**Background**

A rental firm hires out lifting aids to removal crews, warehouses and event builders. It wants a passive load exoskeleton: an unpowered harness, worn like a rucksack, that takes a hand-held load off the arms and helps the wearer up from a stoop. Units change hands weekly, get dropped, and work outdoors in rain and dust.

**Goals**

- Carry 30 kg, shared equally by both hands, and survive a one-minute proof load of 60 kg.
- Take loads from 350 to 440 mm wide. The wearer changes the width without tools.
- Allow a 90 degree stoop and give back at least 15 N m at the hips there, even on a slim wearer.
- Let the back bend forward at least 7 degrees.
- Last 200,000 lifts.

**Constraints**

- Wearers are 160 to 190 cm tall, with a back length from belt to shoulder of 380 to 480 mm and a hip girth of 900 to 1,050 mm. Depot staff may set the back length with hand tools; the wearer sets everything else.
- Mass up to 3 kg.
- No charging and no oiling.
- Covers, pads and harness come off for washing without unpicking a seam.
- 500 units a year, at a works cost below about 450 dollars.
- The maker builds carrying gear, with a sewing room and a small machine shop. It can pay for cutting dies and simple press forms, but not for casting or injection tools. One person assembles a unit with hand tools.

---

**What 30 kg does to a person**

Each hand carries 15 kg, or 147 N. The load can hang plumb or be held out in front, so its pull swings from straight down to well forward. The stoop is a separate case: the hips need torque while the hands may still be empty. I therefore treat these as two load paths that meet at the waist belt.

**Where the load goes**

One option is to take the load to the ground through leg struts. Two 25 x 2 mm aluminium tubes 900 mm long weigh 0.7 kg before any knee or ankle joint. On top of a harness of about 2.8 kg that breaks the 3 kg limit. Another is to hang the hands from plain shoulder straps. That is cheap, but it puts 147 N on each shoulder.

I choose two booms over the shoulders, standing on a spine plate that is screwed to a waist belt. Straps hang from the booms to padded wrist cuffs. The wearer's legs still bear everything, which is the price of the low mass.

**A spine that must bend**

The plate has to follow the back and still hold up the booms. It is one 10 mm leaf of G10 glass-epoxy, thinned to 8 mm in its middle band, with windows along both edges. I estimate 48 N m and 56 MPa at 8 degrees of even bend, still to be tested. The same plate in aluminium is 71/18.6 = 3.8 times as stiff. It would push back with about 180 N m, too much to work against at every stoop. It would also see over 200 MPa, and more at its holes, which leaves little in reserve for 200,000 lifts. Carbon would be lighter, but the cost aim rules it out.

The prepreg is cut oversize and cured hot over a curved form, then every edge is milled. Cured laminate holds a screw thread poorly when it is undone often, so the six shoulder-strap positions have stainless M5 inserts, set in epoxy.

**Booms that turn for a wide load**

Each boom is a 25 x 2 mm 6061-T6 tube with bends of 56 and 25 degrees. The strap pulls 0.221 m from the middle of the bush, so the worst bending is 147 x 0.221 = 32.5, or about 33 N m. At the bush's mouth it is 31 N m on 749 mm³, or 41 MPa.

The foot turns in a wrapped steel, bronze and PTFE bush, 25 x 28 x 30, which needs no oil. The tube stands 28.5 mm deep in it, so each end of the bush takes 33/0.0285 = 1,160 N.

The strap also tries to turn the boom, with up to 21 N m. A friction clamp on a 25 mm tube would need 21/(0.0125 x 0.15) = 11 kN of squeeze, and a tool. Instead, a plug in the tube's foot has 14 teeth of a 36-tooth serration, standing in grooves in the socket's 3 mm floor. That is 46 N per millimetre of tooth. The load and a wave spring hold the teeth in.

The wearer pushes a cap under the socket to lift the boom 3.5 mm, turns it in 10 degree steps, and lets it drop. The spring is then 4.5 mm short at 11 N/mm, so the push is about 50 N. Flats on the plug stop the swing at both ends.

Sockets are milled from 6061-T6 and their floors broached; at this volume a casting tool isn't available. Plugs, caps and tip eyes start on the lathe.

**Holding the hand strap**

The 20 mm polyester strap passes round a 5 mm bar between two slots in the tip eye, then over its own tail, so the load pinches it. Slot edges have 1.5 mm radii to spare the webbing. Spare length is folded into an elastic keeper, and the tail is hemmed so that it can't run out. At the wrist the strap is stitched to webbing that lines the whole cuff, so the strap doesn't hang on foam or binding.

**From a stiff plate to a soft belt**

The spine's forked foot is clamped to a ladder-shaped belt plate by two M6 studs and two countersunk M6 screws, 32 mm below them. The plate has five tapped rows, which gives four heights. Its rails are 10 mm deep, and between the rows the pair has 2 x 10 x 10²/6 = 333 mm³. Below the rivets, where less bending arrives, they are relieved to 9 mm. An estimated 58 N m with the full load gives 174 MPa. If the shoulder straps alone force the spine to 8 degrees, up to 110 N m gives 330 MPa. That is beyond the yield of 6061-T6, so the plate is 7075-T6, which yields at about 500 MPa. The rungs are only 2.5 mm thick, and eight rivets spread the load into the belt and a polypropylene stiffener.

**One size for every hirer**

The four heights at the belt alone change the back length by 96 mm, and more rows would push the spine's foot down over the buttocks. So the shoulder straps also screw to any of three rows, 40 mm apart. Together they cover 378 to 553 mm. The back pad moves with the straps on hook-and-loop.

Belt and cuffs have hooks inside the outer tip and a long field of loop on the inner end, so no tip hangs loose at any girth. Just below the buttock a thigh measures about 0.6 of the hip girth, so hips of 1,050 mm bring thighs of some 630 mm. Cuffs that stop at 490 mm would miss them by 140 mm, so mine take 330 to 650 mm. On the slimmest thigh they go round more than twice.

**Help out of the stoop**

An elastic band runs from the belt down the back of each thigh to a cuff. It passes about 145 mm behind the hip joint, so 90 degrees draws it 145 x 1.57 = 228 mm, plus 20 mm to snug it. A 120 degree squat before a low lift draws it 20 + 145 x 2.09 = 323 mm, and a strap that runs out there can pull a loaded wearer off balance. Ordinary elastic that doubles its length would need 323 mm free. On the shortest setting the cuff's middle sits 369 mm below the belt's, so only 369 - 70 - 32 = 267 mm lies between belt and cuff. I use 50 mm latex elastic with 220 % stretch. A free length of 146 mm would give 321 mm and leave the squat no reserve; 170 mm gives 374 mm, with 51 mm to spare. With its sewn ends and the rings it takes up 170 + 60 + 25 = 255 mm. At 248 mm it pulls 107 N, and the pair takes 2 x 107 x 0.145 = 31 N m to stretch.

A ladder lock under the lumbar cover sets the length. Two rings let each cuff be taken off its band.

**Cloth, foam and straps**

Flat panels and most of the foam cores are die-cut. The long shells and linings are cut without dies. The two ribbed pads are hot-pressed foam. Webbing, elastic and tapes come off the roll; buckles, locks, rings, screws, bushes and springs are bought. There are no cables or hoses.

**Building and washing**

1. Set the inserts in the spine and slide the sewn yoke over its ears.
2. Press the bushes into the sockets and screw the sockets on through the yoke's access holes.
3. Sew the harness on the bench and rivet the belt plate to it.
4. Screw on the shoulder anchors and the spine's foot, then the lumbar cover with the two studs.
5. Press on the pads.
6. Bond and pin a foot plug and a tip eye into each boom, drop the booms into their sockets, and fit springs and caps from below.
7. Thread the hand straps and hem their tails.

For washing, the screws and hook-and-loop open in reverse, and no seam is cut.

**Check against the brief**

- 30 kg: to be tested as a whole. Under this load alone, boom and belt plate stay below half their yield by calculation; the plate's stress with the back bent as well has to be worked out.
- 60 kg proof load: to be tested, once the spine and rails are worked out for it, and only on a torso form that props the back pad. Clamped at the belt with no wearer, even 30 kg could bring the belt plate's rails to yield.
- Load width, set without tools: met; the boom tips stand 290 to 490 mm apart, for 350 to 440 mm. Reaching the caps with the unit on is to be tested.
- 90 degree stoop: met, with 248 of 374 mm of stretch used.
- 15 N m on a slim wearer: not shown. With a 110 mm lever the pair takes 2 x 83 x 0.11 = 18 N m to stretch, but latex gives back less. The return pull has to be measured on a worn band, and the band widened if it is short.
- 7 degrees of back bend: designed for 8, to be tested.
- 200,000 lifts: missed for now. With the back bent and the full load held far forward, the edge of one anchor hole may pass the laminate's fatigue strength. A cracked spine could drop the load, so the plate needs more laminate round that hole before any unit is hired out. How much, and how far it stiffens the back, has to be worked out from the strain at the hole's edge and proved by cycling. The belt plate's tapped holes need a fatigue sum too, and deeper rails if it fails. The other parts are to be tested too.
- Wearers of 160 to 190 cm: arm and leg lengths are to be tested.
- Back length: met, 378 to 553 mm for 380 to 480 mm. Changing it takes hex keys and fresh thread locker. The wearer sets the rest by hand; reaching the leg locks under the lumbar cover is to be tested, and they must move outward if it fails.
- Hip girth: met by the belt, 790 to 1,200 mm for 900 to 1,050 mm, but not shown for the thigh cuffs, which take 650 mm where some 630 mm is needed by estimate. Thighs differ on the same hips, so their girth is still to be measured on wearers, and the cuffs lengthened to suit.
- Mass: my goal of 2.35 kg is not reached. The pieces add up to about 2.8 kg, of which the glass spine is about 0.8 kg. That leaves about 0.2 kg for the extra laminate, so 3 kg isn't shown until that is drawn and weighed.
- No charging or oiling: met. Rain, dust and drops: to be tested.
- Washing: met for covers, pads and harness. The wrist cuffs come off only with their booms, as their straps are hemmed. They need a stop that undoes instead of the hem, unless the firm, still to be asked, will wash them on the boom.
- Tooling: met; no piece needs a casting or injection tool. 500 units a year: not shown; the workshop hours have to be added up. Assembly by one person: to be tested.
- Cost: not costed; parts and labour have to be summed against the 450 dollars. Glass instead of carbon, stock tube and bought fittings serve it.

Two weak spots stand out. One is the anchor hole: the model doesn't yet have the extra laminate round it. And a loaded spine leans the pad on the wearer's back, with an estimated 220 to 310 N. The pressure has to be worked out and tried on wearers, and the pad enlarged if it hurts.

design.py (build123d, millimetres) builds the pieces and their assembly, and ends with product, the parts list, where each made piece names the folder of its shop programs. Its other words: bodies: what moves as one, the first standing still; joins: how the copies of a body hold; joints: a tree, each at 0 in the pose drawn; stops: copies that meet at the end of a range; springs: their two ends; order: each copy with the way it comes from, and how far; show: about six seconds of the product at work; stands: false if it is held, hung or bolted down; slings: cloth or cord fast to two bodies; bends: pressed aside as the other moves; carries: the load of its use; yearly: how many are made in a year; spec: the ratings, loads, sizes and flows of such a product; tools: tool points with their payload. Part 1 of 3:

FILE: design.py
"""Passive load exoskeleton: a spine plate with two shoulder booms, a sewn harness and two elastic leg straps.
The wearer faces +y and has the right hand at +x."""

import math
from collections import namedtuple
from functools import cache

from build123d import *


# ---------------------------------------------------------------- sizes: cloth stock

CLOTH, LINING = 1, 0.5  # shell cloth, and the mesh on the body side
WEBBING = 1.2
NARROW, WIDE = 20, 25  # widths of webbing
TAPE, ROLL = 0.8, 2  # binding tape, and the roll that it makes round an edge
FOLD = 1.8  # radius of a strap's middle round a bar
LAP = WEBBING + 0.15  # from middle to middle where a strap lies on itself
HUG, SNUG = WEBBING / 2 + 0.4, WEBBING / 2 + 0.1  # from a square bar, and from a rounded one, to the middle of the strap round it
TUCK, TAIL_HEM = 0.8, 12  # radius of a strap's middle where it is folded flat, and the hem at a free end

# ---------------------------------------------------------------- sizes: spine, in the flat (across, along)

SPINE_T, SPINE_Y = 10, 2.5  # its thickness, and where its middle lies at the foot
SPINE_FOOT = 600  # height from which the flat is measured
SPINE_CURVE = [(0, (0, SPINE_Y, 781)), (320, (0, -14, 930)), (300, (0, 19.6, 1250))]  # hollow in the loins, round over the shoulder blades
SPINE_END = 90  # its forked foot laps the belt's plate
SPINE_OUTLINE = [(23, 130, 16), (23, SPINE_END, 10), (48, SPINE_END, 10), (60, 124, 6), (50, 160, 60), (48, 215, 300), (76, 480, 120), (109, 558, 40), (113, 622, 6),
                 (70, 622, 6), (68, 538, 50), (35, 492, 70), (22, 400, 16)]  # foot, arms and ears
SPINE_WINDOWS = [[(35, 186, 2.5), (46, 301, 8), (28, 334, 2.5), (27, 250, 60)],
                 [(47, 330, 4), (51, 350, 20), (55, 398, 5), (35, 380, 10), (34, 349, 10)]]  # the upper pair ends under the yoke, below the anchors
EAR_WINDOW = (24, 30, 6)  # behind each socket
CHANNEL_W, CHANNEL_R, WEB_T = 46, 5, 8  # the middle band on the body side
FLEX_AT, SPINE_FLEX = 166, (-3, 8)  # just above the belt; degrees back and forward
STUD_X, STUD_AT = 35, 135
M6, M6_DRILL, M6_CLEAR, M6_SINK = 6, 5, 6.6, 13.5
HEAD_SINK = (10, 2)  # counterbores for the socket screws
HEAD_AT = 372  # where the flat head of the plate goes into the yoke

# ---------------------------------------------------------------- sizes: sockets and booms

SOCKET_X, SOCKET_AT, SOCKET_LEAN = 89, 187, 3  # on the head of the plate
BARREL_D, BARREL_H, BARREL_RIM = 40, 36, 0.8
SOCKET_H, SOCKET_BACK, SOCKET_WALL, SOCKET_CORNER = 62, 24, 8, 6
FLUTE_R, FLUTE_AT = 6, (23, 10)
SOCKET_POCKET = (28, 32, 6, 9)  # in its base: width, height, depth, corner
SOCKET_SCREWS = [(x, z) for x in (-12, 12) for z in (9, 53)]
M5, M5_DRILL, M5_CLEAR, M5_SINK = 5, 4.2, 5.5, 11.4
TAP_DEPTH, DRILL_DEPTH = 10, 11.5
BUSH_BORE, BUSH_D, BUSH_L, JOURNAL_D = 25, 28, 30, 24.9  # wrapped bush ISO 3547 in an H7 seat; the tube's foot is sized for it, with room for the anodising
RECESS_D, RECESS, LEDGE = 35.6, 3, BARREL_H - BUSH_L  # the barrel's floor lies between the cap's recess and the bush
SPLAY, SWIVEL, LIFT = 28, (-10, 40), 3.5  # the setting outward from straight ahead, the travel from there, and the lift that frees it
TEETH, MODULE, SHIFT, TOOTH_PLAY = 36, 0.6, 0.6, 0.12  # involute serration, 20 degrees: it locks the boom at every 10 degrees
TONGUE_T = 12  # the plug's toothed tongue stands in the barrel's floor
TUBE_D, TUBE_WALL, BEND_R = 25, 2, 50
BOOM_CORNER, BOOM_LEGS, BOOM_BENDS = 104, (112, 42), (56, 25)
SPIGOT_D, SPIGOT_L, SPIGOT_LEAD = 20.7, 20, 1  # the tip eye's leaves 0.05 to 0.25 a side for epoxy in the tube's raw bore
SEAT_D, SEAT_L, SEAT_LEAD = 21.5, 21, 0.3  # H7, for the foot plug: it is bored, and the tube's end faced, in the journal's set-up
LAND_D, NECK_D, NECK_L = 21.47, 20.7, 6  # the plug's land centres its teeth on the journal; the hob runs out in the neck
HOLLOW_D, HOLLOW_L = 16, 16  # drilled into each spigot
COLLAR_T, STUB_D = 1.5, 20.5
PIN_D, PIN_L, PIN_AT = 4, 24, 12  # cross pins, from the tube's ends
CAP_D, CAP_T, CAP_CHAMFER, CAP_GAP, CAP_PILOT, PILOT_D = 35, 8, 1.5, LIFT - RECESS, 1, 20.6  # the cap is the button that lifts the boom
SPRING_D, SPRING_BORE, SPRING_L, SPRING_SEAT = 30, 24, 7, 30.6  # fitted length; free, it is 8
EYE_L, EYE_T, EYE_COLLAR, EYE_BLEND, EYE_NOSE = 39, 7, 2, 5, 5
EYE_SLOT_AT, EYE_SLOT_L, EYE_BAR = 23, 24, 5  # two slots round a bar set and lock the hand strap
SLOT_W, SLOT_ROUND, SADDLE = 4, 1.5, 1.5  # rounded edges spare the webbing, also in the saddle under the blade
EDGE = 0.5  # lead-ins and broken edges

# ---------------------------------------------------------------- sizes: yoke, on the head of the plate (across, up, corner radius)

YOKE_OUTLINE = [(42, 0, 20), (103, 62, 20), (103, 150, 20), (120, 182, 20), (124, 260, 12), (60, 260, 12), (58, 212, 20), (38, 190, 20)]
YOKE_HEM, YOKE_OPEN = 8, 180  # below this height its sides are open, so that it slides over the ears
YOKE_FOAM_OUTLINE = [(15, 44, 6), (26, 178, 6)]  # joins both panels between the spine's arms
YOKE_ACCESS = 11  # holes over the socket screws, under the shoulder straps
UPPER_OUTLINE = [(42, 0, 20), (103, 62, 20), (103, 146, 20), (28, 201, 20)]
COVER_FOAM, COVER_HEM = 2, 9
PAD_T, PAD_EDGE, PAD_DRAFT, PAD_RIB_W, PAD_RIB_H = 9, 4, 3, 13, 5
PAD_TAPE, BACK_TAPE_AT = (25, 80, 1), (20, 52)  # hook-and-loop holds the pads, which peel off the screws and for washing
BACK_PAD_OUTLINE = [(38, 10, 16), (92, 66, 16), (92, 119, 12), (20, 170, 16)]
BACK_PAD_RIBS = [(0, 108, 158), (19, 112, 156), (38, 122, 146), (26, 20, 98), (45, 34, 112), (64, 54, 122)]  # across, from, to
ANCHOR_AT, ANCHOR_LEAN = (55, 116), 18  # the screw that holds each shoulder strap to the spine
ANCHOR_ROWS, ANCHOR_PITCH = 3, 40  # the shoulder straps are screwed to the top row; for a shorter back they go down the spine, and the back pad with them
INSERT_D, INSERT_PITCH, INSERT_SLOT = 8, 1, (1.2, 1.5)  # the outer thread of the M5 insert in each anchor hole, and its driver's slot
ANCHOR_END, ANCHOR_SEAM = 14, (42, 92)  # from the screw: the webbing's doubled end, and its box stitch on the strap
ANCHOR_SLEEVE, ANCHOR_HOLE = (18, 1.5, 7.5, 5.3), 8  # flange, its thickness, neck, bore
PAD_POCKET, BACKING_HOLE = (20, 4.5), 40  # over the screw's head, and round the doubled end

# ---------------------------------------------------------------- sizes: lumbar panel and belt, from the foot of the flat

LUMBAR_OUTLINE = [(50, -3, 30), (115, 24, 16), (114, 84, 20), (41, 154, 20)]
COVER_SLEEVE = (16, 2.7, 9, 6.2)  # flange, its thickness, neck, bore: the studs clamp on sleeves, not on foam
SLEEVE_HOLE, COVER_PINCH = COVER_SLEEVE[2], 0.7  # the cover fits the neck closely, and the flange sinks into its foam, so that the stud's collar grips the cloth
PLATE_T, PLATE_ROWS, PLATE_PITCH = 10, 5, 32  # the spine is screwed to two neighbouring rows of the belt's plate; each step down shortens the back by a pitch
RAIL_W, RAIL_WAIST, WAIST_L, BAY_R = 16, 10, 20, 6  # as much metal between the holes as beside them
RUNG_W, RUNG_T = 15.5, 2.5  # each rivet keeps 1.5 diameters from the edges
RAIL_RELIEF = (28, 1)  # below this height the rails clear the belt's binding
RIVET_X, RIVET_HOLE, BELT_ACCESS = 20, 5.2, 12  # the rivets' heads lie between the rails
STIFFENER_T, STIFFENER_ROWS = 1.5, [(0, 628, 744), (66, 628, 744), (114, 625, 721), (190, 617, 688), (260, 611, 670), (280, 618, 660)]  # in the belt, from hip to hip
LUMBAR_PAD_OUTLINE = [(42, 0, 20), (80, 20, 16), (80, 84, 60), (68, 134, 40), (34, 160, 30)]
LUMBAR_PAD_RIBS = [(0, 112, 148), (18, 118, 148), (36, 124, 144), (26, 14, 92), (43, 18, 106), (60, 28, 116)]
LUMBAR_PAD_HEM, LUMBAR_TAPE_AT = 5, (55, 70)
BELT_FOAM, BELT_HEM, BELT_LEVEL = 4, 9, 650
BELT_HALF, BELT_HIP, BELT_FRONT, BELT_RADII, BELT_OVERLAP = 207, 78, 305, (70, 100), 140
BELT_ROWS = [(0, 618, 754), (66, 618, 754), (90, 616, 748), (114, 613, 734), (146, 608, 714), (190, 599, 703), (246, 589, 690),
             (340, 574, 677), (440, 572, 672), (554, 584, 674), (700, 596, 678)]  # from the middle of the back: lower and upper edge
BELT_MARGIN, BELT_TAPE_W, BELT_TAPE_AT, BELT_TAPE_T = 12, 50, 634, 1.5  # hooks inside the left tip
LOOP_CLOTH, BELT_LOOP_END = 0.5, 97  # loop cloth, printed like the shell, faces the right wing between its bindings, up to so far from the middle of the back

# ---------------------------------------------------------------- sizes: shoulder harness (right side)

SHOULDER_FOAM, SHOULDER_HEM = 4, 7
SHOULDER_ROOT = [(57, 152), (120, 239)]  # on the yoke
SHOULDER_LEGS = [(58, (140, 82, 1243), -2), (48, (118, 174, 1222), -8), (95, (95, 226, 1143), 9), (170, (102, 247, 1050), 3), (500, (133, 256, 965), 0)]
SHOULDER_ROWS = [(0, 35), (110, 31), (220, 29), (380, 25), (490, 20), (550, 15)]  # length so far, half width
FRONT_WEBBING, CROSS_BANDS, CROSS_BAND_L = (390, 520), (210, 315), 38  # on the strap's shell
CHEST_AT, CHEST_FLAT, CHEST_TAIL, BUCKLE_X = 419, (22, -42), 40, 7  # the buckle sits off the middle
CHEST_KEEPER_AT, CHEST_KEEPER_L = -30, 20  # an elastic loop holds the chest strap's tail
KEEPER_AT, KEEPER_L, KEEPER_W, KEEPER_T, KEEPER_GAP = 31, 8, 27, 5, 1.6
LOCK_TILT, LOCK_BAR, LOCK_BARS, LOCK_L, LOCK_RAIL, LOCK_T = 18, 3, (0, 11, 19), 30, 3.5, 5
LOCK_LOOP = (72, 55)  # its two legs
TAIL_END = (153, 262, 752)
SIDE_LEGS = [(30, (160, 180, 840), 50), (100, (180, 138, 760), -50)]  # straight webbing twists and sags into this sweep
SIDE_SEAM = [(3, 678), (7, 618)]  # on the belt's lining: along its flat, height

# ---------------------------------------------------------------- sizes: hand and leg straps (right side)

HAND_TAIL, HITCH_END = (3, -58, -24), -17  # beside the blade's middle, and from its lower to its upper fold
HAND_PLIES, TAIL_KEEPER_L = 6, 14  # the spare length is folded up in the tail
HAND_LEGS = [(600, (169, 149, 1173), -9), (560, (189, 250, 1058), -18), (200, (240, 307, 957), 38), (1800, (299, 366, 860), 4)]  # straight webbing twists and sags into this sweep
SWING_AT, SWING, SWAY, TWIST = 26, (-30, 60), (-30, 40), (-20, 20)  # below the eye; from plumb to level; across the body and outward; about the strap
WRIST_AT, WRIST_TURN, WRIST_DIP, WRIST_SEAM = (364, 437, 794), 2, 15, 64
WRIST_TAIL = (17, (-10, 21, -8))  # the seam ends here, and the strap's end hangs loose in the cuff
WRIST_W, WRIST_FOAM, WRIST_HEM, WRIST_TAPE = 46, 2, 4, (38, 1)
WRIST_LEAST, THIGH_LEAST = 140, 330  # the least girths, down to which the cuffs' fields of loop reach
WRIST_BAND_W = 38  # webbing lines the cuff all round, and takes the load
WRIST_WRAP = [(-195, 38, 3), (-115, 38, 2), (-55, 38, 2), (0, 38, 11), (80, 39, 2), (165, 44, 3), (245, 44, 2), (305, 44, 2)]  # bearing, distance, half the flat there
THIGH_AT, THIGH_TIP, THIGH_TAPER, THIGH_SEAM = (124, 155, 85), (11, 5), 3, 6
THIGH_W, THIGH_FOAM, THIGH_HEM, THIGH_TAPE = 140, 3, 16, (100, 1.5)
THIGH_WRAP = [(-10, 70.5, 6), (60, 72.5, 6), (120, 73, 6), (185, 73, 6), (270, 76, 22), (350, 78, 6), (420, 80, 6), (480, 80.5, 6), (545, 80.5, 6)]
RING_WIRE, RING_PITCH, RING_W, RING_ABOVE, RING_BELOW = 3, 9, 27, 5, 11  # so far above the cuff and below the elastic
CUFF_SEAM, CUFF_TAIL = 90, 110  # two rings, one behind the other, lock the strap; its tail lies in the cuff
ELASTIC_W, ELASTIC_T, ELASTIC_L, ELASTIC_LEAN = 50, 3, 230, 9
TAB_W, TAB_L, TAB_TIP, TAB_SIDE = 56, 30, 27, 12
LEG_LOCK_AT, LEG_SPLAY, LEG_TILT, LEG_LOOP, LEG_TAIL = (74, 62), 11, 12, (42, 40), 44  # a ladder lock on the belt, under the lumbar cover, sets the length
LEG_BEND, LEG_KNEE = (130, 86), (900, (112, 37.5, 490))  # straight webbing twists and sags into this sweep
HIP_RUN, STOOP = 175, (-10, 90)  # where the strap passes the hip joint, and how far it bends there


# ---------------------------------------------------------------- how straps and padded bands lie

Rib = namedtuple("Rib", "at way up ahead run")  # a straight line across a band: its middle, its direction, the face normal, the heading, the length so far
Zone = namedtuple("Zone", "ribs angle radius")  # a flat (angle 0) or one bend, positive toward the face normal


def at(frame, *point):
    return (frame * Pos(*point)).position


def square_to(v, d):
    v = Vector(v)
    return (v - d * v.dot(d)).normalized()


def course(start, up, *legs, pitch=1000):
    """The middle surface of a band. A leg is (radius of the bend into it, its end[, the slant of that bend or the leg's face normal])."""
    points = [Vector(start), *(Vector(leg[1]) for leg in legs)]
    heads = [(b - a).normalized() for a, b in zip(points, points[1:])]
    up = square_to(up, heads[0])
    last, zones = Rib(points[0], up.cross(heads[0]), up, heads[0], 0), []

    def flat_to(end, way):
        length = (end - last.at).dot(last.ahead)
        if length < -0.01:
            raise ValueError(f"no room for the bend at {end}")
        if length > 0.01:
            steps, (a, b) = math.ceil(length / pitch), (w / w.dot(last.up.cross(last.ahead)) for w in (last.way, way))
            zones.append(Zone([Rib(last.at + (end - last.at) * f, (a + (b - a) * f).normalized(), last.up, last.ahead, last.run + length * f) for f in (k / steps for k in range(steps + 1))], 0, 0))
        return last.run + length

    for corner, before, after, (radius, _, *face) in zip(points[1:], heads, heads[1:], legs[1:]):
        up, slant, left = last.up, face[0] if face else 0, last.up.cross(before)
        way = (up.cross(square_to(slant, after)) if isinstance(slant, Vector) else left + before * math.tan(math.radians(slant))).normalized()
        way *= math.copysign(1, way.dot(left))
        into, out = way.cross(up), square_to(after, way)
        angle = math.atan2(out.dot(up), out.dot(into))
        lead, arc, bow = radius * math.tan(abs(angle) / 2), radius * abs(angle), math.copysign(radius, angle)
        drift_in, drift_out = before.dot(way) / before.dot(into), after.dot(way) / after.dot(out)
        entry, shift = corner - (into + way * drift_in) * lead, (drift_in + drift_out) * lead
        run, ribs, steps = flat_to(entry, way), [], max(6, math.ceil(abs(angle) / 0.2), math.ceil(arc / pitch))
        for f in (k / steps for k in range(steps + 1)):
            c, s = math.cos(angle * f), math.sin(angle * f)
            aside = shift * f * f * (3 - 2 * f) + arc * f * (1 - f) * (drift_in * (1 - f) - drift_out * f)
            drift = 6 * shift / arc * f * (1 - f) + drift_in * (1 - f) * (1 - 3 * f) + drift_out * f * (3 * f - 2)
            ribs.append(Rib(entry + (into * s + up * (1 - c)) * bow + way * aside, way, up * c - into * s, (into * c + up * s + way * drift).normalized(), run + math.hypot(arc, shift) * f))
        zones.append(Zone(ribs, math.degrees(angle), radius))
        last = ribs[-1]
    flat_to(points[-1], last.up.cross(last.ahead))
    return zones


def hemmed(end, up, *legs, hem=TAIL_HEM, pitch=1000):
    """A course whose first end is folded back on its face and stitched: so thick, it can't run out of a fitting."""
    end = Vector(end)
    ahead = (Vector(legs[0][1]) - end).normalized()
    up = square_to(up, ahead)
    over = end + up * 2 * TUCK
    return course(over + ahead * hem, -up, (0, over), (TUCK, end), (TUCK, *legs[0][1:]), *legs[1:], pitch=pitch)


def wrap(frame, rows, lean, tail):
    """A band wound round the frame's z axis, wider at the top by lean, with its ends overlapping."""
    outward = [Vector(1, 0, 0).rotate(Axis.Z, bearing) for bearing, _, _ in rows]
    faces = [at(frame, n - Vector(0, 0, math.tan(math.radians(lean)))) - frame.position for n in outward]
    ends, radii = [], [0]
    for n, (a, near, flat_a), (b, far, flat_b) in zip(outward, rows, rows[1:]):
        turn = math.radians(b - a)
        before, after = (far - near * math.cos(turn)) / math.sin(turn), (near - far * math.cos(turn)) / math.sin(turn)
        ends.append(n * near + n.rotate(Axis.Z, 90) * before)
        radii.append(min(before - flat_a, after - flat_b) / math.tan(turn / 2))
    ends.append(outward[-1] * rows[-1][1] + outward[-1].rotate(Axis.Z, 90) * tail)
    return course(at(frame, outward[0] * rows[0][1] - outward[0].rotate(Axis.Z, 90) * tail), faces[0], *((r, at(frame, p), n) for r, p, n in zip(radii, ends, faces)))


def rib_at(path, run):
    ribs = [rib for zone in path for rib in zone.ribs]
    a, b = next((a, b) for a, b in zip(ribs, ribs[1:]) if a.run < b.run >= run - 1e-6)
    f = (run - a.run) / (b.run - a.run)
    return Rib(a.at + (b.at - a.at) * f, *((u + (v - u) * f).normalized() for u, v in zip(a[1:4], b[1:4])), run)


def stretch_of(path, start, end):
    """The part of a course between two lengths."""
    zones = []
    for ribs, angle, radius in path:
        a, b = max(start, ribs[0].run), min(end, ribs[-1].run)
        if b > a:
            zones.append(Zone([rib_at(path, a), *(r for r in ribs if a + 1 < r.run < b - 1), rib_at(path, b)], angle * (b - a) / (ribs[-1].run - ribs[0].run), radius))
    return zones


def length_of(path):
    return path[-1].ribs[-1].run - path[0].ribs[0].run


def frame_of(rib):
    """y along the band, z out of its face."""
    return Location(Plane(rib.at, rib.ahead.cross(rib.up), rib.up))


def home(path):
    """Where the origin of a piece that follows this course lies."""
    return frame_of(path[0].ribs[0])


def spot(rib, left, high):
    """The point so far to the left of a band's middle and so high above it."""
    return rib.at + rib.way * (left / rib.way.dot(rib.up.cross(rib.ahead))) + rib.up * high


def blend(rows, s, column):
    """A smooth curve through rows that never overshoots them."""
    rates = [(b[column] - a[column]) / (b[0] - a[0]) for a, b in zip(rows, rows[1:])]
    slopes = [rates[0], *(2 * p * q / (p + q) if p * q > 0 else 0 for p, q in zip(rates, rates[1:])), rates[-1]]
    k = min(sum(row[0] <= s for row in rows[1:]), len(rows) - 2)
    step = rows[k + 1][0] - rows[k][0]
    t = (s - rows[k][0]) / step
    return rows[k][column] + step * (rates[k] * t * t * (3 - 2 * t) + t * (1 - t) * (slopes[k] * (1 - t) - slopes[k + 1] * t))


def even(width):
    return lambda run: (-width / 2, width / 2)


def both(place):
    """The place on the wearer's right, and that of its mirror image on the left."""
    plane, flip = Plane(place), lambda v: Vector(-v.X, v.Y, v.Z)
    return place, Location(Plane(flip(plane.origin), -flip(plane.x_dir), flip(plane.z_dir)))


def round_bar(frame, *turns):
    """Legs (radius, along, high) in the y-z plane of a frame."""
    return [(radius, at(frame, 0, y, z)) for radius, y, z in turns]


ROUND_LOCK = LOCK_BAR / 2 + SNUG


def eye_loop(frame, long, short):
    """Webbing that lies under the frame's y axis, turns round a ladder lock's bar at its origin and is stitched back on itself."""
    r = ROUND_LOCK
    return course(at(frame, 0, long, -r), frame.z_axis.direction, *round_bar(frame, (0, -r, -r), (r, -r, r), (r, 3, r), (4, 9, LAP - r), (4, short, LAP - r)))


def through_lock(lock, length):
    """The legs round a ladder lock's middle bar and away under the tail, which the load pinches against the lip."""
    r, bar = ROUND_LOCK, LOCK_BARS[1]
    return round_bar(lock, (r, bar + r, r), (r, bar - r, r), (r, bar - r, -r - LAP), (r, length, -r - LAP))


# ---------------------------------------------------------------- where everything lies

Layer = namedtuple("Layer", "path edges low high holes", defaults=[()])  # one thickness of cloth, foam or webbing along a course


def webbing(path, width, holes=()):
    return Layer(path, even(width), -WEBBING / 2, WEBBING / 2, holes)


def padded(path, edges, thickness):
    """Shell, foam core and mesh lining, which end under the roll of the binding."""
    inside, half = lambda run: (edges(run)[0] + ROLL, edges(run)[1] - ROLL), thickness / 2
    return [Layer(path, inside, low, high) for low, high in ((half - CLOTH, half), (LINING - half, half - CLOTH), (-half, LINING - half))]


def mid_flat(path, k):
    """The length so far at the middle of a course's k-th flat."""
    return (path[2 * k].ribs[0].run + path[2 * k].ribs[-1].run) / 2


def closure(path, edges, band, tape, margin, hooks_from, loops_to):
    """Hook tape inside a band's outer tip, no longer than the least overlap, and a long field of loop on the outside of its inner end, on which the tip lands at every girth."""
    return (Layer(stretch_of(path, hooks_from + margin, length_of(path) - margin), edges, -band / 2 - tape, -band / 2),
            Layer(stretch_of(path, margin, loops_to), edges, band / 2, band / 2 + tape))


REAR, OVER = Vector(0, -1, 0), Rot(0, 180, 0)
SPINE = course((0, SPINE_Y, SPINE_FOOT), REAR, *SPINE_CURVE, pitch=12)
FOOT = home(SPINE) * Pos(0, 0, SPINE_T / 2)  # on the plate's back: y up, z to the rear
HEAD = frame_of(rib_at(SPINE, HEAD_AT)) * Pos(0, 0, SPINE_T / 2)
SPINE_BLANK = Layer(SPINE, even(240), -SPINE_T / 2, SPINE_T / 2)
STUDS, FOOT_SCREWS = ([FOOT * Pos(x, along) for x in (STUD_X, -STUD_X)] for along in (STUD_AT, STUD_AT - PLATE_PITCH))

EAR = Pos(SOCKET_X, SOCKET_AT) * Rot(0, 0, -SOCKET_LEAN)  # a socket's footprint on the head
SOCKET = HEAD * EAR * Pos(0, 0, SOCKET_BACK) * Rot(-90, 0, 0)
BOOM = SOCKET * Rot(0, 0, -SPLAY)
TUBE_FOOT = LEDGE + COLLAR_T
TIP_D = MODULE * (TEETH + 2 + 2 * SHIFT)
ROOT_D = TIP_D - 4.5 * MODULE
SPRING_FOOT = RECESS - SPRING_L
STUB_END = SPRING_FOOT - CAP_PILOT
STOP_SWEEP, STOP_SETTING = (SWIVEL[1] - SWIVEL[0]) / 2, SPLAY + sum(SWIVEL) / 2  # the tongue's turn each way, and its angle to the boom's plane
PLUG = BOOM * Rot(0, 0, STOP_SETTING)
BOOM_LINE = [Vector(0, 0, 0), Vector(0, 0, BOOM_CORNER - TUBE_FOOT)]
for count, leg in enumerate(BOOM_LEGS):
    BOOM_LINE.append(BOOM_LINE[-1] + Vector(0, 0, leg).rotate(Axis.X, -sum(BOOM_BENDS[:count + 1])))
TUBE = BOOM * Pos(0, 0, TUBE_FOOT)
TIP = TUBE * Pos(BOOM_LINE[-1]) * Rot(90 - sum(BOOM_BENDS), 0, 0)  # y along the tube's end
EYE = TIP * Pos(0, EYE_SLOT_AT, 0)

YOKE_FRONT = -SPINE_T - CLOTH
UPPER = HEAD * Pos(0, 0, CLOTH + 2 * TAPE)
BACK_PANEL = HEAD * Pos(0, 0, YOKE_FRONT) * OVER  # on the yoke, z toward the wearer
BACK_LOOP_RISE = (ANCHOR_ROWS - 1) * ANCHOR_PITCH / 2  # the back pad's loops cover the yoke's hooks in the middle row, and lap them in the others
LUMBAR = FOOT * Pos(0, 0, COVER_SLEEVE[1] - COVER_PINCH)

BELT_T = CLOTH + STIFFENER_T + BELT_FOAM + LINING
BELT_Y = SPINE_Y + SPINE_T / 2 + PLATE_T + BELT_T / 2
PLATE = FOOT * Pos(0, 0, -SPINE_T - PLATE_T)  # on the belt's shell
LUMBAR_PANEL = PLATE * Pos(0, 0, -BELT_T) * OVER  # on its lining, z toward the wearer
PLATE_SCREWS, PLATE_RIVETS = ([(side * x, STUD_AT - row * PLATE_PITCH) for row in range(rows) for side in (1, -1)] for x, rows in ((STUD_X, PLATE_ROWS), (RIVET_X, PLATE_ROWS - 1)))
BELT_FLAP = BELT_FRONT + BELT_T + BELT_TAPE_T + LOOP_CLOTH
BELT = course((-BELT_OVERLAP / 2, BELT_FRONT, BELT_LEVEL), -REAR, *((r, (x, y, BELT_LEVEL)) for r, x, y in (
    (0, BELT_HALF, BELT_FRONT), (BELT_RADII[1], BELT_HALF, BELT_Y + BELT_HIP), (BELT_RADII[0], BELT_HALF - BELT_HIP, BELT_Y), (BELT_RADII[0], BELT_HIP - BELT_HALF, BELT_Y),
    (BELT_RADII[0], -BELT_HALF, BELT_Y + BELT_HIP), (BELT_RADII[0], -BELT_HALF, BELT_FLAP), (BELT_RADII[1], BELT_OVERLAP / 2, BELT_FLAP))), pitch=12)
BELT_HIP_FLAT, BELT_BACK = mid_flat(BELT, 2), mid_flat(BELT, 3)


def belt_edges(run, rows=BELT_ROWS):
    return tuple(BELT_LEVEL - blend(rows, abs(run - BELT_BACK), column) for column in (2, 1))


def belt_holes(d):
    """The rivets' shanks go through shell and stiffener, their heads through the padding."""
    return [(PLATE * Pos(*place), d) for place in PLATE_RIVETS]


BELT_SHELL, BELT_CORE, BELT_LINING = (layer._replace(holes=belt_holes(d)) for layer, d in zip(padded(BELT, belt_edges, BELT_T), (RIVET_HOLE, BELT_ACCESS, BELT_ACCESS)))
BELT_CORE = BELT_CORE._replace(high=BELT_CORE.low + BELT_FOAM)  # beyond the stiffener the shell lies down on it
STIFFENER = Layer(stretch_of(BELT, BELT_BACK - STIFFENER_ROWS[-1][0], BELT_BACK + STIFFENER_ROWS[-1][0]), lambda run: belt_edges(run, STIFFENER_ROWS), BELT_CORE.high, BELT_SHELL.low, BELT_SHELL.holes)
BELT_HOOK, BELT_LOOP = closure(BELT, lambda run: [BELT_LEVEL - BELT_TAPE_AT + side * BELT_TAPE_W / 2 for side in (-1, 1)], BELT_T, BELT_TAPE_T, BELT_MARGIN, length_of(BELT) - BELT_OVERLAP, BELT_BACK - BELT_LOOP_END)
BELT_LOOP = BELT_LOOP._replace(edges=lambda run: (belt_edges(run)[0] + BELT_HEM + EDGE, belt_edges(run)[1] - BELT_HEM - EDGE), high=BELT_LOOP.low + LOOP_CLOTH)

SHOULDER_T = CLOTH + SHOULDER_FOAM + LINING
SHOULDER_ON, SHOULDER_OFF = (at(HEAD, *p, YOKE_FRONT - TAPE - WEBBING - SHOULDER_T / 2) for p in SHOULDER_ROOT)
SHOULDER = course(SHOULDER_ON, HEAD.z_axis.direction, (0, SHOULDER_OFF), *SHOULDER_LEGS, pitch=20)
ON_SHOULDER = SHOULDER_T / 2 + 1.5 * WEBBING  # on the front webbing


def shoulder_edges(run):
    return -blend(SHOULDER_ROWS, run, 1), blend(SHOULDER_ROWS, run, 1)


SHOULDER_SHELL, SHOULDER_CORE, SHOULDER_LINING = padded(SHOULDER, shoulder_edges, SHOULDER_T)
FRONT_STRAP = Layer(stretch_of(SHOULDER, *FRONT_WEBBING), even(NARROW), SHOULDER_T / 2, SHOULDER_T / 2 + WEBBING)
LOCK_EYE = frame_of(SHOULDER[-1].ribs[-1]) * Pos(0, 7, ON_SHOULDER + ROUND_LOCK)
LOCK = LOCK_EYE * Rot(-LOCK_TILT, 0, 0)
LOCK_STRAP = webbing(eye_loop(LOCK_EYE * Rot(0, 0, 180), *LOCK_LOOP), NARROW)
ANCHOR = HEAD * Pos(*ANCHOR_AT, YOKE_FRONT) * Rot(0, 0, -ANCHOR_LEAN) * OVER  # y up the webbing, z toward the wearer
ANCHOR_STACK = WEBBING + 2 * TUCK


def anchor_strap():
    """Doubled round its screw, then under the shoulder strap's bound end and on to its shell."""
    low, high = WEBBING / 2, WEBBING / 2 + TAPE
    turns = round_bar(ANCHOR, (0, ANCHOR_SEAM[0], low), (4, ANCHOR_SEAM[0] + 4, high), (4, ANCHOR_SEAM[1], high))
    return hemmed(at(ANCHOR, 0, -ANCHOR_END, low), ANCHOR.z_axis.direction, *turns, hem=2 * ANCHOR_END)


ANCHOR_STRAP = webbing(anchor_strap(), WIDE, [(ANCHOR, ANCHOR_HOLE)])


def side_strap():
    """From the free tail through the ladder lock, and on down to the belt."""
    r, back, seam = ROUND_LOCK, -LOCK.z_axis.direction, rib_at(BELT, BELT_HIP_FLAT)
    on, off = (seam.at - seam.up * (BELT_T + WEBBING) / 2 - seam.ahead * along + Vector(0, 0, z - BELT_LEVEL) for along, z in SIDE_SEAM)
    return hemmed(TAIL_END, back, (0, at(LOCK, 0, 44, -r)), (30, at(LOCK, 0, LOCK_BARS[1] + r, -r), back), *through_lock(LOCK, 52), *SIDE_LEGS, (250, on), (8, off, seam.up), pitch=4)


SIDE_STRAP = webbing(side_strap(), NARROW)

# side-release buckle for 20 mm webbing
BUCKLE_W, BUCKLE_H, BUCKLE_L, BUCKLE_SOCKET, BUCKLE_SLOT, BUCKLE_BAR, BUCKLE_WALL, BUCKLE_RING = 26, 7.5, 42, 27, 3.2, 2.8, 1.3, 5
BUCKLE_LIFT = BUCKLE_H / 2 + 0.5  # from the chest strap's middle to the buckle's
CHEST_RIB = rib_at(SHOULDER, CHEST_AT)
CHEST_SEAM = Location(Plane(CHEST_RIB.at + CHEST_RIB.up * ON_SHOULDER, square_to((1, 0, 0), CHEST_RIB.up), CHEST_RIB.up))
CHEST_BEND = at(CHEST_SEAM, CHEST_FLAT[1], 0, 0)
CHEST = Location(Plane((0, CHEST_BEND.Y, CHEST_BEND.Z), (1, 0, 0), square_to(CHEST_RIB.up, Vector(1, 0, 0)))) * Pos(0, 0, BUCKLE_LIFT)
BUCKLE = CHEST * Pos(BUCKLE_X, 0, -BUCKLE_H / 2) * Rot(0, 0, 180)


def chest_strap(bar, *turns):
    """From the shoulder strap to a bar of the buckle, so far from the middle of the chest, and round it."""
    frame = CHEST * Pos(bar, 0, 0) * Rot(0, 0, -90)
    return webbing(course(at(CHEST_SEAM, CHEST_FLAT[0], 0, 0), CHEST_RIB.up, (0, CHEST_BEND), (60, at(frame, 0, -ROUND_BUCKLE, -BUCKLE_LIFT), CHEST.z_axis.direction), *round_bar(frame, *turns)), NARROW)


PLUG_BAR = BUCKLE_L - BUCKLE_SOCKET - 1.5 * BUCKLE_BAR - BUCKLE_SLOT
SOCKET_BAR = BUCKLE_SOCKET - BUCKLE_BAR / 2
ROUND_BUCKLE = BUCKLE_BAR / 2 + HUG
CHEST_RIGHT = chest_strap(SOCKET_BAR + BUCKLE_X, (FOLD, -ROUND_BUCKLE, 3), (FOLD, 2.5, 3), (3, 9, LAP - BUCKLE_LIFT), (3, CHEST_TAIL / 2 + 2, LAP - BUCKLE_LIFT))
CHEST_LEFT = chest_strap(PLUG_BAR - BUCKLE_X, (FOLD, -ROUND_BUCKLE, BUCKLE_LIFT), (FOLD, ROUND_BUCKLE, BUCKLE_LIFT), (FOLD, ROUND_BUCKLE, LAP - BUCKLE_LIFT), (FOLD, CHEST_TAIL, LAP - BUCKLE_LIFT))

WRIST_T = WRIST_FOAM + 2 * CLOTH
FOREARM = Pos(WRIST_AT) * Rot(0, 0, WRIST_TURN) * Rot(-WRIST_DIP, 0, 0) * Rot(0, -WRIST_SEAM, 0)  # y along the arm, z toward the strap's seam
WRIST = wrap(Location(Plane(FOREARM.position, FOREARM.z_axis.direction, FOREARM.y_axis.direction)), WRIST_WRAP, 0, 3)
WRIST_SHELL = Layer(WRIST, even(WRIST_W - 2 * ROLL), WRIST_T / 2 - CLOTH, WRIST_T / 2)
WRIST_CORE = Layer(WRIST, even(WRIST_W - 2 * ROLL), CLOTH - WRIST_T / 2, WRIST_SHELL.low)
WRIST_BAND = Layer(WRIST, even(WRIST_BAND_W), -WRIST_T / 2, WRIST_CORE.low)
WRIST_HOOK, WRIST_LOOP = closure(WRIST, even(WRIST_TAPE[0]), WRIST_T, WRIST_TAPE[1], 3.5, mid_flat(WRIST, 5), length_of(WRIST) - WRIST_LEAST)


HITCH = EYE * Rot(0, 0, -90)  # y across the blade
TAIL_KEEPER = HITCH * Pos(0, HAND_TAIL[0] + (HAND_PLIES - 1) * TUCK, HAND_TAIL[1] + TAIL_KEEPER_L)


def hand_strap():
    """From its folded tail through both slots of the eye, round the lower bar, through the upper slot again and down over the tail, which the load pinches there;
    then over the wrist cuff's hem and on to its band, where it is box-stitched."""
    side, bar, r, hem = EYE_T / 2 + SNUG, EYE_BAR / 2 + SNUG, SLOT_ROUND + SNUG, WRIST_HEM - WRIST_W / 2
    low, under, seam = SNUG - EYE_BAR / 2 - SLOT_W, SADDLE - TUBE_D / 2 - SNUG, WRIST_WRAP[3][1] - WRIST_T / 2 - WEBBING / 2
    folds = [(TUCK, HAND_TAIL[0] + (HAND_PLIES - 1 - ply) * 2 * TUCK, z) for ply in range(HAND_PLIES) for z in (HAND_TAIL[2 - ply % 2], HAND_TAIL[1 + ply % 2])]
    turns = round_bar(HITCH, *folds[1:], (4, -side - LAP, HITCH_END), (4, -side - LAP, bar), (r, side, bar), (r, side, low), (FOLD, -side, low), (r, -side, under), (r, side + LAP, under),
                      (r + LAP, side + LAP, bar + LAP), (r + LAP, -side - 2 * LAP, bar + LAP), (r + LAP, -side - 2 * LAP, -32))
    cuff = [(700, at(FOREARM, 0, -34, seam - TAPE), 3), (12, at(FOREARM, 0, hem, seam - TAPE), FOREARM.z_axis.direction), *round_bar(FOREARM, (4, hem + 3, seam), (4, WRIST_TAIL[0], seam))]
    return hemmed(at(HITCH, 0, *folds[0][1:]), HITCH.y_axis.direction, *turns, *HAND_LEGS, *cuff, (4, at(FOREARM, *WRIST_TAIL[1]), -14))


HAND_STRAP = webbing(hand_strap(), NARROW)
SWING_POINT = EYE * Pos(-EYE_T / 2 - SNUG - 2 * LAP, 0, -SWING_AT)

THIGH_T = CLOTH + THIGH_FOAM + LINING
THIGH = wrap(Pos(THIGH_AT) * Rot(-THIGH_TIP[0], THIGH_TIP[1], 0), THIGH_WRAP, THIGH_TAPER, 8)
THIGH_SHELL, THIGH_CORE, THIGH_LINING = padded(THIGH, even(THIGH_W), THIGH_T)
THIGH_HOOK, THIGH_LOOP = closure(THIGH, even(THIGH_TAPE[0]), THIGH_T, THIGH_TAPE[1], 8, mid_flat(THIGH, 7), length_of(THIGH) - THIGH_LEAST)
THIGH_BACK = rib_at(THIGH, mid_flat(THIGH, 4) - THIGH_SEAM)
ROUND_WIRE, RING_NIP = RING_WIRE / 2 + SNUG, RING_WIRE / 2 + 0.05  # the rings' lower bars lie a strap apart, and their upper bars together
RING_LEAN = math.degrees(math.asin((ROUND_WIRE - RING_NIP) / RING_PITCH))
CUFF_TOP = Location(Plane(spot(THIGH_BACK, THIGH_W / 2 + 1, -THIGH_T / 2 - TAPE - WEBBING / 2), square_to((1, 0, 0), THIGH_BACK.up), THIGH_BACK.up))  # where the strap leaves the cuff: y up, z to the rear
RING = Location(Plane(CUFF_TOP.position, CUFF_TOP.x_axis.direction, square_to(REAR.rotate(Axis.X, ELASTIC_LEAN), CUFF_TOP.x_axis.direction))) * Pos(0, RING_ABOVE, -2 * ROUND_WIRE - LAP)
RINGS = [RING * Pos(0, 0, side * ROUND_WIRE) * Rot(-side * RING_LEAN, 0, 0) for side in (1, -1)]
ELASTIC = RING * Pos(0, RING_PITCH + RING_BELOW, 0)
ON_ELASTIC = (ELASTIC_T + WEBBING) / 2


def cuff_strap():
    """From its box stitch on the cuff's lining up through both rings, back round the front one, and down through the rear one under itself."""
    r, kink = ROUND_WIRE, math.radians(RING.y_axis.direction.get_angle(CUFF_TOP.y_axis.direction))
    turns = round_bar(RING, (4, r + LAP, 2 * r + LAP), (r + LAP, r + LAP, -2 * r), (r, -r, -2 * r), (r, -r, 0), (r, r, 0), (r, r, 2 * r))
    tail = round_bar(CUFF_TOP, (r, LAP * math.tan(kink / 2), -LAP), (4 + LAP, -CUFF_TAIL, -LAP))
    seam = round_bar(CUFF_TOP, (0, -THIGH_HEM - 6, TAPE), (4, -THIGH_HEM - 2, 0), (4, 0, 0))
    return course(at(CUFF_TOP, 0, -CUFF_SEAM, TAPE), CUFF_TOP.z_axis.direction, *seam, *turns, *tail)


def ring_strap():
    """From the elastic's front round both rings to its back."""
    r, wide, frame = ROUND_WIRE, RING_NIP + ROUND_WIRE, RING * Pos(0, RING_PITCH, 0)
    turns = round_bar(frame, (0, RING_BELOW - 1, -ON_ELASTIC), (4, 2, -wide), (4, -r, -wide), (r, -r, wide), (r, 2, wide), (4, RING_BELOW - 1, ON_ELASTIC))
    return course(at(ELASTIC, 0, TAB_L - 2, -ON_ELASTIC), RING.z_axis.direction, *turns, (4, at(ELASTIC, 0, TAB_L - 2, ON_ELASTIC)))


CUFF_STRAP, RING_STRAP = webbing(cuff_strap(), WIDE), webbing(ring_strap(), WIDE)
TABS = [ELASTIC * Pos(0, 0, z) for z in (ELASTIC_T / 2 + WEBBING, -ELASTIC_T / 2 - WEBBING - CLOTH)]
TABS += [ELASTIC * Pos(0, ELASTIC_L, z) * Rot(0, 0, 180) for z in (ELASTIC_T / 2, -ELASTIC_T / 2 - CLOTH)]
LEG_EYE = PLATE * Pos(*LEG_LOCK_AT, ROUND_LOCK + WEBBING / 2) * Rot(0, 0, 180 + LEG_SPLAY)  # y down the strap
LEG_LOCK = LEG_EYE * Pos(0, 0, 0.1) * Rot(LEG_TILT, 0, 0)
LEG_LOCK_STRAP = webbing(eye_loop(LEG_EYE * Rot(0, 0, 180), *LEG_LOOP), WIDE)


def leg_strap():
    """From its tail through the ladder lock, then over the buttock to the elastic, where its end is doubled under the box stitch."""
    r, seam = ROUND_LOCK, ELASTIC * Pos(0, ELASTIC_L - TAB_L + 1, -ON_ELASTIC - CLOTH)
    hem = round_bar(seam, (FOLD, 0, -2 * FOLD), (FOLD, 4, -2 * FOLD), (3, 7, -LAP), (3, TAB_L - 4, -LAP))
    return hemmed(at(LEG_LOCK, 0, LEG_TAIL, -r), LEG_LOCK.z_axis.direction, (0, at(LEG_LOCK, 0, LOCK_BARS[1] + r, -r)), *through_lock(LEG_LOCK, LEG_BEND[1]),
                  (LEG_BEND[0], LEG_KNEE[1]), (LEG_KNEE[0], at(seam, 0, TAB_L + 15, 0)), (150, seam.position, ELASTIC.z_axis.direction), *hem)


LEG_STRAP = webbing(leg_strap(), WIDE)


# ---------------------------------------------------------------- shapes that several pieces share

def whole(half):
    """Both sides of a symmetric outline."""
    return [*half, *((-x, y, r) for x, y, r in reversed(half) if x)]


def rounded(corners, inset=0):
    """A face with a radius at each corner."""
    with BuildSketch(mode=Mode.PRIVATE) as sketch:
        with BuildLine():
            FilletPolyline(*[c[:2] for c in corners], radius=[c[2] for c in corners], close=True)
        make_face()
        if inset:
            offset(amount=-inset)
    face = sketch.sketch_local.face()
    return face if face.normal_at().Z > 0 else -face


def cut_from_sheet(face, thickness):
    with BuildPart() as piece:
        extrude(face, amount=thickness, dir=(0, 0, 1))
    return piece.part


def sections(path, ribs, outline):
    local = Plane(home(path)).to_local_coords
    return [Face(Wire.make_polygon([local(spot(rib, *p)) for p in outline(rib.run)])) for rib in ribs]


def swept(path, outline):
    """A section lofted along a course, flat by flat and bend by bend; the faces between them are dropped."""
    faces = [*sections(path, path[0].ribs[:1], outline), *sections(path, path[-1].ribs[-1:], outline)]
    for zone in path:
        stations = sections(path, zone.ribs, outline)
        part = loft(stations, ruled=len(stations) == 2, clean=False, mode=Mode.PRIVATE)
        faces += [face for face in part.faces() if face.geom_type != GeomType.PLANE or all((face.center() - end.center()).length > 1e-3 for end in (stations[0], stations[-1]))]
    return Solid(Shell(faces)).fix()


def laid(layer):
    path, edges, low, high, holes = layer
    with BuildPart() as piece:
        add(swept(path, lambda run: [(edges(run)[k], z) for k, z in ((0, low), (1, low), (1, high), (0, high))]), clean=False)
        for size in sorted({d for _, d in holes}):
            with Locations(*[home(path).inverse() * place for place, d in holes if d == size]):
                Cylinder(size / 2, 20, mode=Mode.SUBTRACT)
    return piece.part


def hem_section(hem, thickness):
    """Binding tape folded round an edge: in from the edge, and above the middle."""
    inner, outer, corner = thickness / 2, thickness / 2 + TAPE, ROLL - 0.3
    half = [(0, outer - corner), (corner, outer), (hem, outer), (hem, inner), (ROLL, inner)]
    return half + [(u, -v) for u, v in reversed(half)]

def bound(path, edges, hem, thickness):
    """Binding along both edges of a band and across its ends."""
    lap = min(hem, BELT_HEM) - ROLL
    with BuildPart() as binding:
        for rib, inward in ((path[0].ribs[0], 1), (path[-1].ribs[-1], -1)):
            right, left = edges(rib.run)
            end = home(path).inverse() * frame_of(rib) * Pos(-(right + left) / 2, 0, 0) * Rot(0, 0, 90 - 90 * inward)
            with BuildSketch(Plane(end)):
                with Locations((0, -ROLL / 2)):
                    Trapezoid(left - right, ROLL, 45, rotation=180)
            extrude(amount=thickness / 2 + TAPE, both=True)
            with Locations(*[end * Pos(0, lap / 2, side * (thickness + TAPE) / 2) for side in (1, -1)]):
                Box(left - right - 2 * hem - 2, lap, TAPE)
        add([swept(path, lambda run: [(edges(run)[k] + inward * u, v) for u, v in hem_section(hem, thickness)]) for k, inward in ((0, 1), (1, -1))], clean=False)
    return binding.part


def bound_panel(outline, hem, low, high):
    """Binding all round a flat panel that lies between two heights."""
    with BuildPart() as binding:
        extrude(rounded(whole(outline)).moved(Pos(0, 0, low - TAPE)), amount=high - low + 2 * TAPE)
        fillet(binding.edges().filter_by(Axis.Z, reverse=True), min(ROLL + 0.5, (high - low) / 2 + TAPE - 0.1))
        extrude(rounded(whole(outline), ROLL).moved(Pos(0, 0, low)), amount=high - low, mode=Mode.SUBTRACT)
        extrude(rounded(whole(outline), hem), amount=30, both=True, mode=Mode.SUBTRACT)
    return binding.part


def ribbed_pad(outline, ribs, inset=0, pockets=()):
    """Hot-pressed foam: a plate with upright ribs that leave channels for air."""
    with BuildPart() as pad:
        loft([rounded(whole(outline), inset), rounded(whole(outline), inset + PAD_T * math.tan(math.radians(PAD_DRAFT))).moved(Pos(0, 0, PAD_T))], ruled=True)
        fillet(pad.edges().group_by(Axis.Z)[-1], PAD_EDGE)
        with BuildSketch(Plane.XY.offset(PAD_T)):
            for x, start, end in ribs:
                with Locations(*{(x, (start + end) / 2), (-x, (start + end) / 2)}):
                    SlotOverall(end - start, PAD_RIB_W, rotation=90)
        extrude(amount=PAD_RIB_H, taper=10)
        fillet(pad.edges().group_by(Axis.Z)[-1], PAD_EDGE)
        for x, y in pockets:
            with Locations((x, y)):
                Cone(PAD_POCKET[0] / 2 + 0.3, PAD_POCKET[0] / 2, PAD_POCKET[1], align=UPRIGHT, mode=Mode.SUBTRACT)
    return pad.part


def left_hand(right):
    with BuildPart() as left:
        add(mirror(right, about=Plane.YZ, mode=Mode.PRIVATE), clean=False)
    return left.part


def turned(*profile):
    """A revolve about z through (diameter, z) corners."""
    with BuildPart() as piece:
        with BuildSketch(Plane.XZ):
            Polygon(*[(d / 2, z) for d, z in profile], align=None)
        revolve(axis=Axis.Z)
    return piece.part


UPRIGHT, HANGING = (Align.CENTER, Align.CENTER, Align.MIN), (Align.CENTER, Align.CENTER, Align.MAX)


# ---------------------------------------------------------------- spine, sockets and booms

def spine_line(high=0):
    """The spine's middle, moved so far toward its back, in the frame of its head."""
    with BuildLine(mode=Mode.PRIVATE) as line:
        for ribs, angle, _ in SPINE:
            start, middle, end = (Plane(HEAD).to_local_coords(rib.at + rib.up * high) for rib in (ribs[0], ribs[len(ribs) // 2], ribs[-1]))
            if angle:
                ThreePointArc(start, middle, end)
            else:
                Line(start, end)
    return line.wire()


def seen_on_head(corners):
    return rounded([(x, Plane(HEAD).to_local_coords(rib_at(SPINE, along).at).Y, r) for x, along, r in corners])


def spine_windows():
    """In the flat."""
    wide, high, r = EAR_WINDOW
    ear = [(p.X, HEAD_AT + p.Y, r) for p in (at(EAR, x * wide / 2, (SOCKET_H + y * high) / 2, 0) for x, y in ((1, -1), (1, 1), (-1, 1), (-1, -1)))]
    return [[(side * x, y, r) for x, y, r in window] for window in (*SPINE_WINDOWS, ear) for side in (1, -1)]


EAR_HOLES = [(side * p.X, p.Y) for side in (1, -1) for p in (at(EAR, x, z, 0) for x, z in SOCKET_SCREWS)]
ANCHOR_HOLES = [(side * ANCHOR_AT[0], ANCHOR_AT[1] - row * ANCHOR_PITCH) for row in range(ANCHOR_ROWS) for side in (1, -1)]
ANCHOR_SCREWS = ANCHOR_HOLES[:2]


def make_spine_plate():  # a leaf spring of epoxy laminate, cured to its curve
    """In the frame of its head: y up, z = 0 on the back."""
    with BuildPart() as plate:
        with BuildSketch(Plane(HEAD.inverse() * home(SPINE) * Rot(90, 0, 0))):
            Rectangle(240, SPINE_T)
            with Locations((0, -WEB_T - CHANNEL_R)):
                RectangleRounded(CHANNEL_W, SPINE_T + 2 * CHANNEL_R, CHANNEL_R, mode=Mode.SUBTRACT)
        sweep(path=spine_line())
        extrude(seen_on_head(whole(SPINE_OUTLINE)), amount=60, both=True, mode=Mode.INTERSECT)
        extrude([seen_on_head(window) for window in spine_windows()], amount=60, both=True, mode=Mode.SUBTRACT)
        with Locations(*[Pos(x, y, -SPINE_T) * OVER for x, y in EAR_HOLES]):
            CounterBoreHole(M5_CLEAR / 2, HEAD_SINK[0] / 2, HEAD_SINK[1], SPINE_T)
        with Locations(*ANCHOR_HOLES):
            Hole(INSERT_D / 2, SPINE_T)
        with Locations(*[HEAD.inverse() * place for place in STUDS]):
            Hole(M6_CLEAR / 2, SPINE_T + 1)
        with Locations(*[HEAD.inverse() * place for place in FOOT_SCREWS]):
            CounterSinkHole(M6_CLEAR / 2, M6_SINK / 2, SPINE_T + 1, counter_sink_angle=90)
    return plate.part


def footprint(grow=0):
    """The outline of a socket's base."""
    x, low, high = BARREL_D / 2 + grow, -grow, SOCKET_H + grow
    return rounded([(x, low, 2 + grow), (x, high, SOCKET_CORNER + grow), (-x, high, SOCKET_CORNER + grow), (-x, low, 2 + grow)])


def serration(play=0):
    """The plug's teeth, one of them on the x axis; with play, the grooves for them."""
    involute, pressure = lambda angle: math.tan(angle) - angle, math.radians(20)
    flank = []
    for r in (ROOT_D / 2 - 0.1, (ROOT_D + TIP_D) / 4, TIP_D / 2):
        half = (math.pi / 2 + 2 * SHIFT * math.tan(pressure)) / TEETH + involute(pressure) - involute(math.acos(MODULE * TEETH / 2 * math.cos(pressure) / r))
        flank.append((r * math.cos(half) + play, r * math.sin(half) + play))
    other = [(x, -y) for x, y in flank]
    with BuildSketch(mode=Mode.PRIVATE) as tooth:
        with BuildLine():
            ThreePointArc(*other)
            Line(other[-1], flank[-1])
            ThreePointArc(*reversed(flank))
            Line(flank[0], other[0])
        make_face()
    with BuildSketch(mode=Mode.PRIVATE) as teeth:
        Circle(ROOT_D / 2 + play)
        with PolarLocations(0, TEETH):
            add(tooth.sketch_local)
    return teeth.sketch_local


def index_opening():
    """All that the tongue sweeps: its teeth drop into the grooves, and at each end of the boom's travel its flats lie on the straight sides."""
    with BuildSketch(mode=Mode.PRIVATE) as opening:
        for turn in (STOP_SWEEP, -STOP_SWEEP):
            Rectangle(TONGUE_T + 2 * TOOTH_PLAY, 2 * TIP_D, rotation=turn)
        add(serration(TOOTH_PLAY), rotation=STOP_SWEEP, mode=Mode.INTERSECT)
    return opening.sketch_local.face()


def make_socket():
    half, (wide, high, deep, corner) = BARREL_D / 2, SOCKET_POCKET
    with BuildPart() as socket:
        with BuildSketch():
            Circle(half)
            Rectangle(BARREL_D, FLUTE_AT[1], align=(Align.CENTER, Align.MIN))
        extrude(amount=BARREL_H)
        chamfer([edge for edge in socket.edges().filter_by(Axis.Z, reverse=True) if edge.center().Y < FLUTE_AT[1] - 1], BARREL_RIM)
        with Locations((0, FLUTE_AT[1], 0)):
            Box(BARREL_D, SOCKET_BACK - FLUTE_AT[1], BARREL_H, align=(Align.CENTER, Align.MIN, Align.MIN))
        with Locations(FLUTE_AT, (-FLUTE_AT[0], FLUTE_AT[1])):
            Cylinder(FLUTE_R, BARREL_H, align=UPRIGHT, mode=Mode.SUBTRACT)
        with Locations((0, SOCKET_BACK - SOCKET_WALL / 2, BARREL_H)):
            Box(BARREL_D, SOCKET_WALL, SOCKET_H - BARREL_H, align=UPRIGHT)
        fillet(socket.edges().filter_by(Axis.Y).group_by(Axis.Z)[-1], SOCKET_CORNER)
        with Locations((0, 0, LEDGE)):
            Cylinder(BUSH_D / 2, BUSH_L, align=UPRIGHT, mode=Mode.SUBTRACT)
        chamfer(socket.edges().filter_by(GeomType.CIRCLE).filter_by(lambda e: abs(e.radius - BUSH_D / 2) < 0.01).sort_by(Axis.Z)[-1], EDGE)
        Cylinder(RECESS_D / 2, RECESS, align=UPRIGHT, mode=Mode.SUBTRACT)
        extrude(index_opening(), amount=LEDGE, dir=(0, 0, 1), mode=Mode.SUBTRACT)
        with BuildSketch(Plane.XZ.offset(-SOCKET_BACK)):
            with Locations((0, SOCKET_H / 2)):
                RectangleRounded(wide, high, corner)
        extrude(amount=deep, mode=Mode.SUBTRACT)
        for x, z in SOCKET_SCREWS:
            with Locations(Pos(x, SOCKET_BACK, z) * Rot(90, 0, 0)):
                add(tapped_hole(), mode=Mode.SUBTRACT)
    return socket.part


def drill_point(d):
    return d / 2 / math.tan(math.radians(70))


def tapped_hole():
    """M5, along +z."""
    return turned((0, 0), (M5, 0), (M5, TAP_DEPTH), (M5_DRILL, TAP_DEPTH), (M5_DRILL, DRILL_DEPTH), (0, DRILL_DEPTH + drill_point(M5_DRILL)))


def make_boom():
    with BuildPart() as boom:
        with BuildLine() as line:
            FilletPolyline(*BOOM_LINE, radius=BEND_R)
        with BuildSketch():
            Circle(TUBE_D / 2)
            Circle(TUBE_D / 2 - TUBE_WALL, mode=Mode.SUBTRACT)
        sweep(path=line.wire())
        with BuildSketch(Plane.XZ):  # the journal and the plug's seat, each with its lead-in
            journal, seat = JOURNAL_D / 2, SEAT_D / 2
            Polygon((journal - SEAT_LEAD, 0), (TUBE_D, 0), (TUBE_D, BUSH_L), (journal, BUSH_L), (journal, SEAT_LEAD), align=None)
            Polygon((0, 0), (seat + SEAT_LEAD, 0), (seat, SEAT_LEAD), (seat, SEAT_L), (0, SEAT_L), align=None)
        revolve(axis=Axis.Z, mode=Mode.SUBTRACT)
        with Locations(Pos(0, 0, PIN_AT) * Rot(0, 90, 0), TUBE.inverse() * TIP * Pos(0, -PIN_AT, 0) * Rot(0, 90, 0)):  # on the neutral line of the bending
            Cylinder(PIN_D / 2, 2 * TUBE_D, mode=Mode.SUBTRACT)
    return boom.part


def foot_plug(setting):
    """z = 0 at the underside of the barrel, y along the tongue. Above the tongue's flats it rests on the barrel's floor. The cross pin's angle makes it a right or a left one."""
    top = TUBE_FOOT + SPIGOT_L
    with BuildPart() as plug:
        add(turned((0, STUB_END), (STUB_D - 2 * EDGE, STUB_END), (STUB_D, STUB_END + EDGE), (STUB_D, RECESS), (TIP_D - 2 * EDGE, RECESS), (TIP_D, RECESS + EDGE), (TIP_D, TUBE_FOOT),
                   (NECK_D, TUBE_FOOT), (NECK_D, TUBE_FOOT + NECK_L), (LAND_D, TUBE_FOOT + NECK_L), (LAND_D, top - SPIGOT_LEAD), (LAND_D - 2 * SPIGOT_LEAD, top),
                   (HOLLOW_D, top), (HOLLOW_D, top - HOLLOW_L), (0, top - HOLLOW_L - drill_point(HOLLOW_D))))
        with BuildSketch():
            Circle(TIP_D)
            add(serration(), mode=Mode.SUBTRACT)
        extrude(amount=TUBE_FOOT, mode=Mode.SUBTRACT)
        with Locations(*[(side * (TONGUE_T + TIP_D) / 2, 0, LEDGE) for side in (1, -1)]):
            Box(TIP_D, 2 * TIP_D, LEDGE - STUB_END, align=HANGING, mode=Mode.SUBTRACT)
        with Locations((0, 0, STUB_END)):
            add(tapped_hole(), mode=Mode.SUBTRACT)
        with Locations(Pos(0, 0, TUBE_FOOT + PIN_AT) * Rot(0, 0, -setting) * Rot(0, 90, 0)):
            Cylinder(PIN_D / 2, TUBE_D, mode=Mode.SUBTRACT)
    return plug.part


def make_right_foot_plug():
    return foot_plug(STOP_SETTING)


def make_left_foot_plug():
    return foot_plug(-STOP_SETTING)


def make_cap():
    """z = 0 at the underside of the barrel."""
    low, sink = -CAP_GAP - CAP_T, (M5_SINK - M5_CLEAR) / 2
    return turned((M5_SINK, low), (CAP_D - 2 * CAP_CHAMFER, low), (CAP_D, low + CAP_CHAMFER), (CAP_D, -CAP_GAP), (SPRING_SEAT, -CAP_GAP), (SPRING_SEAT, SPRING_FOOT), (PILOT_D, SPRING_FOOT), (PILOT_D, STUB_END), (M5_CLEAR, STUB_END), (M5_CLEAR, low + sink))


EYE_SLOTS = [(EYE_BAR + SLOT_W) / 2, -(EYE_BAR + SLOT_W) / 2, SADDLE - (TUBE_D + SLOT_W) / 2]  # the lowest only nicks the blade: it is the saddle
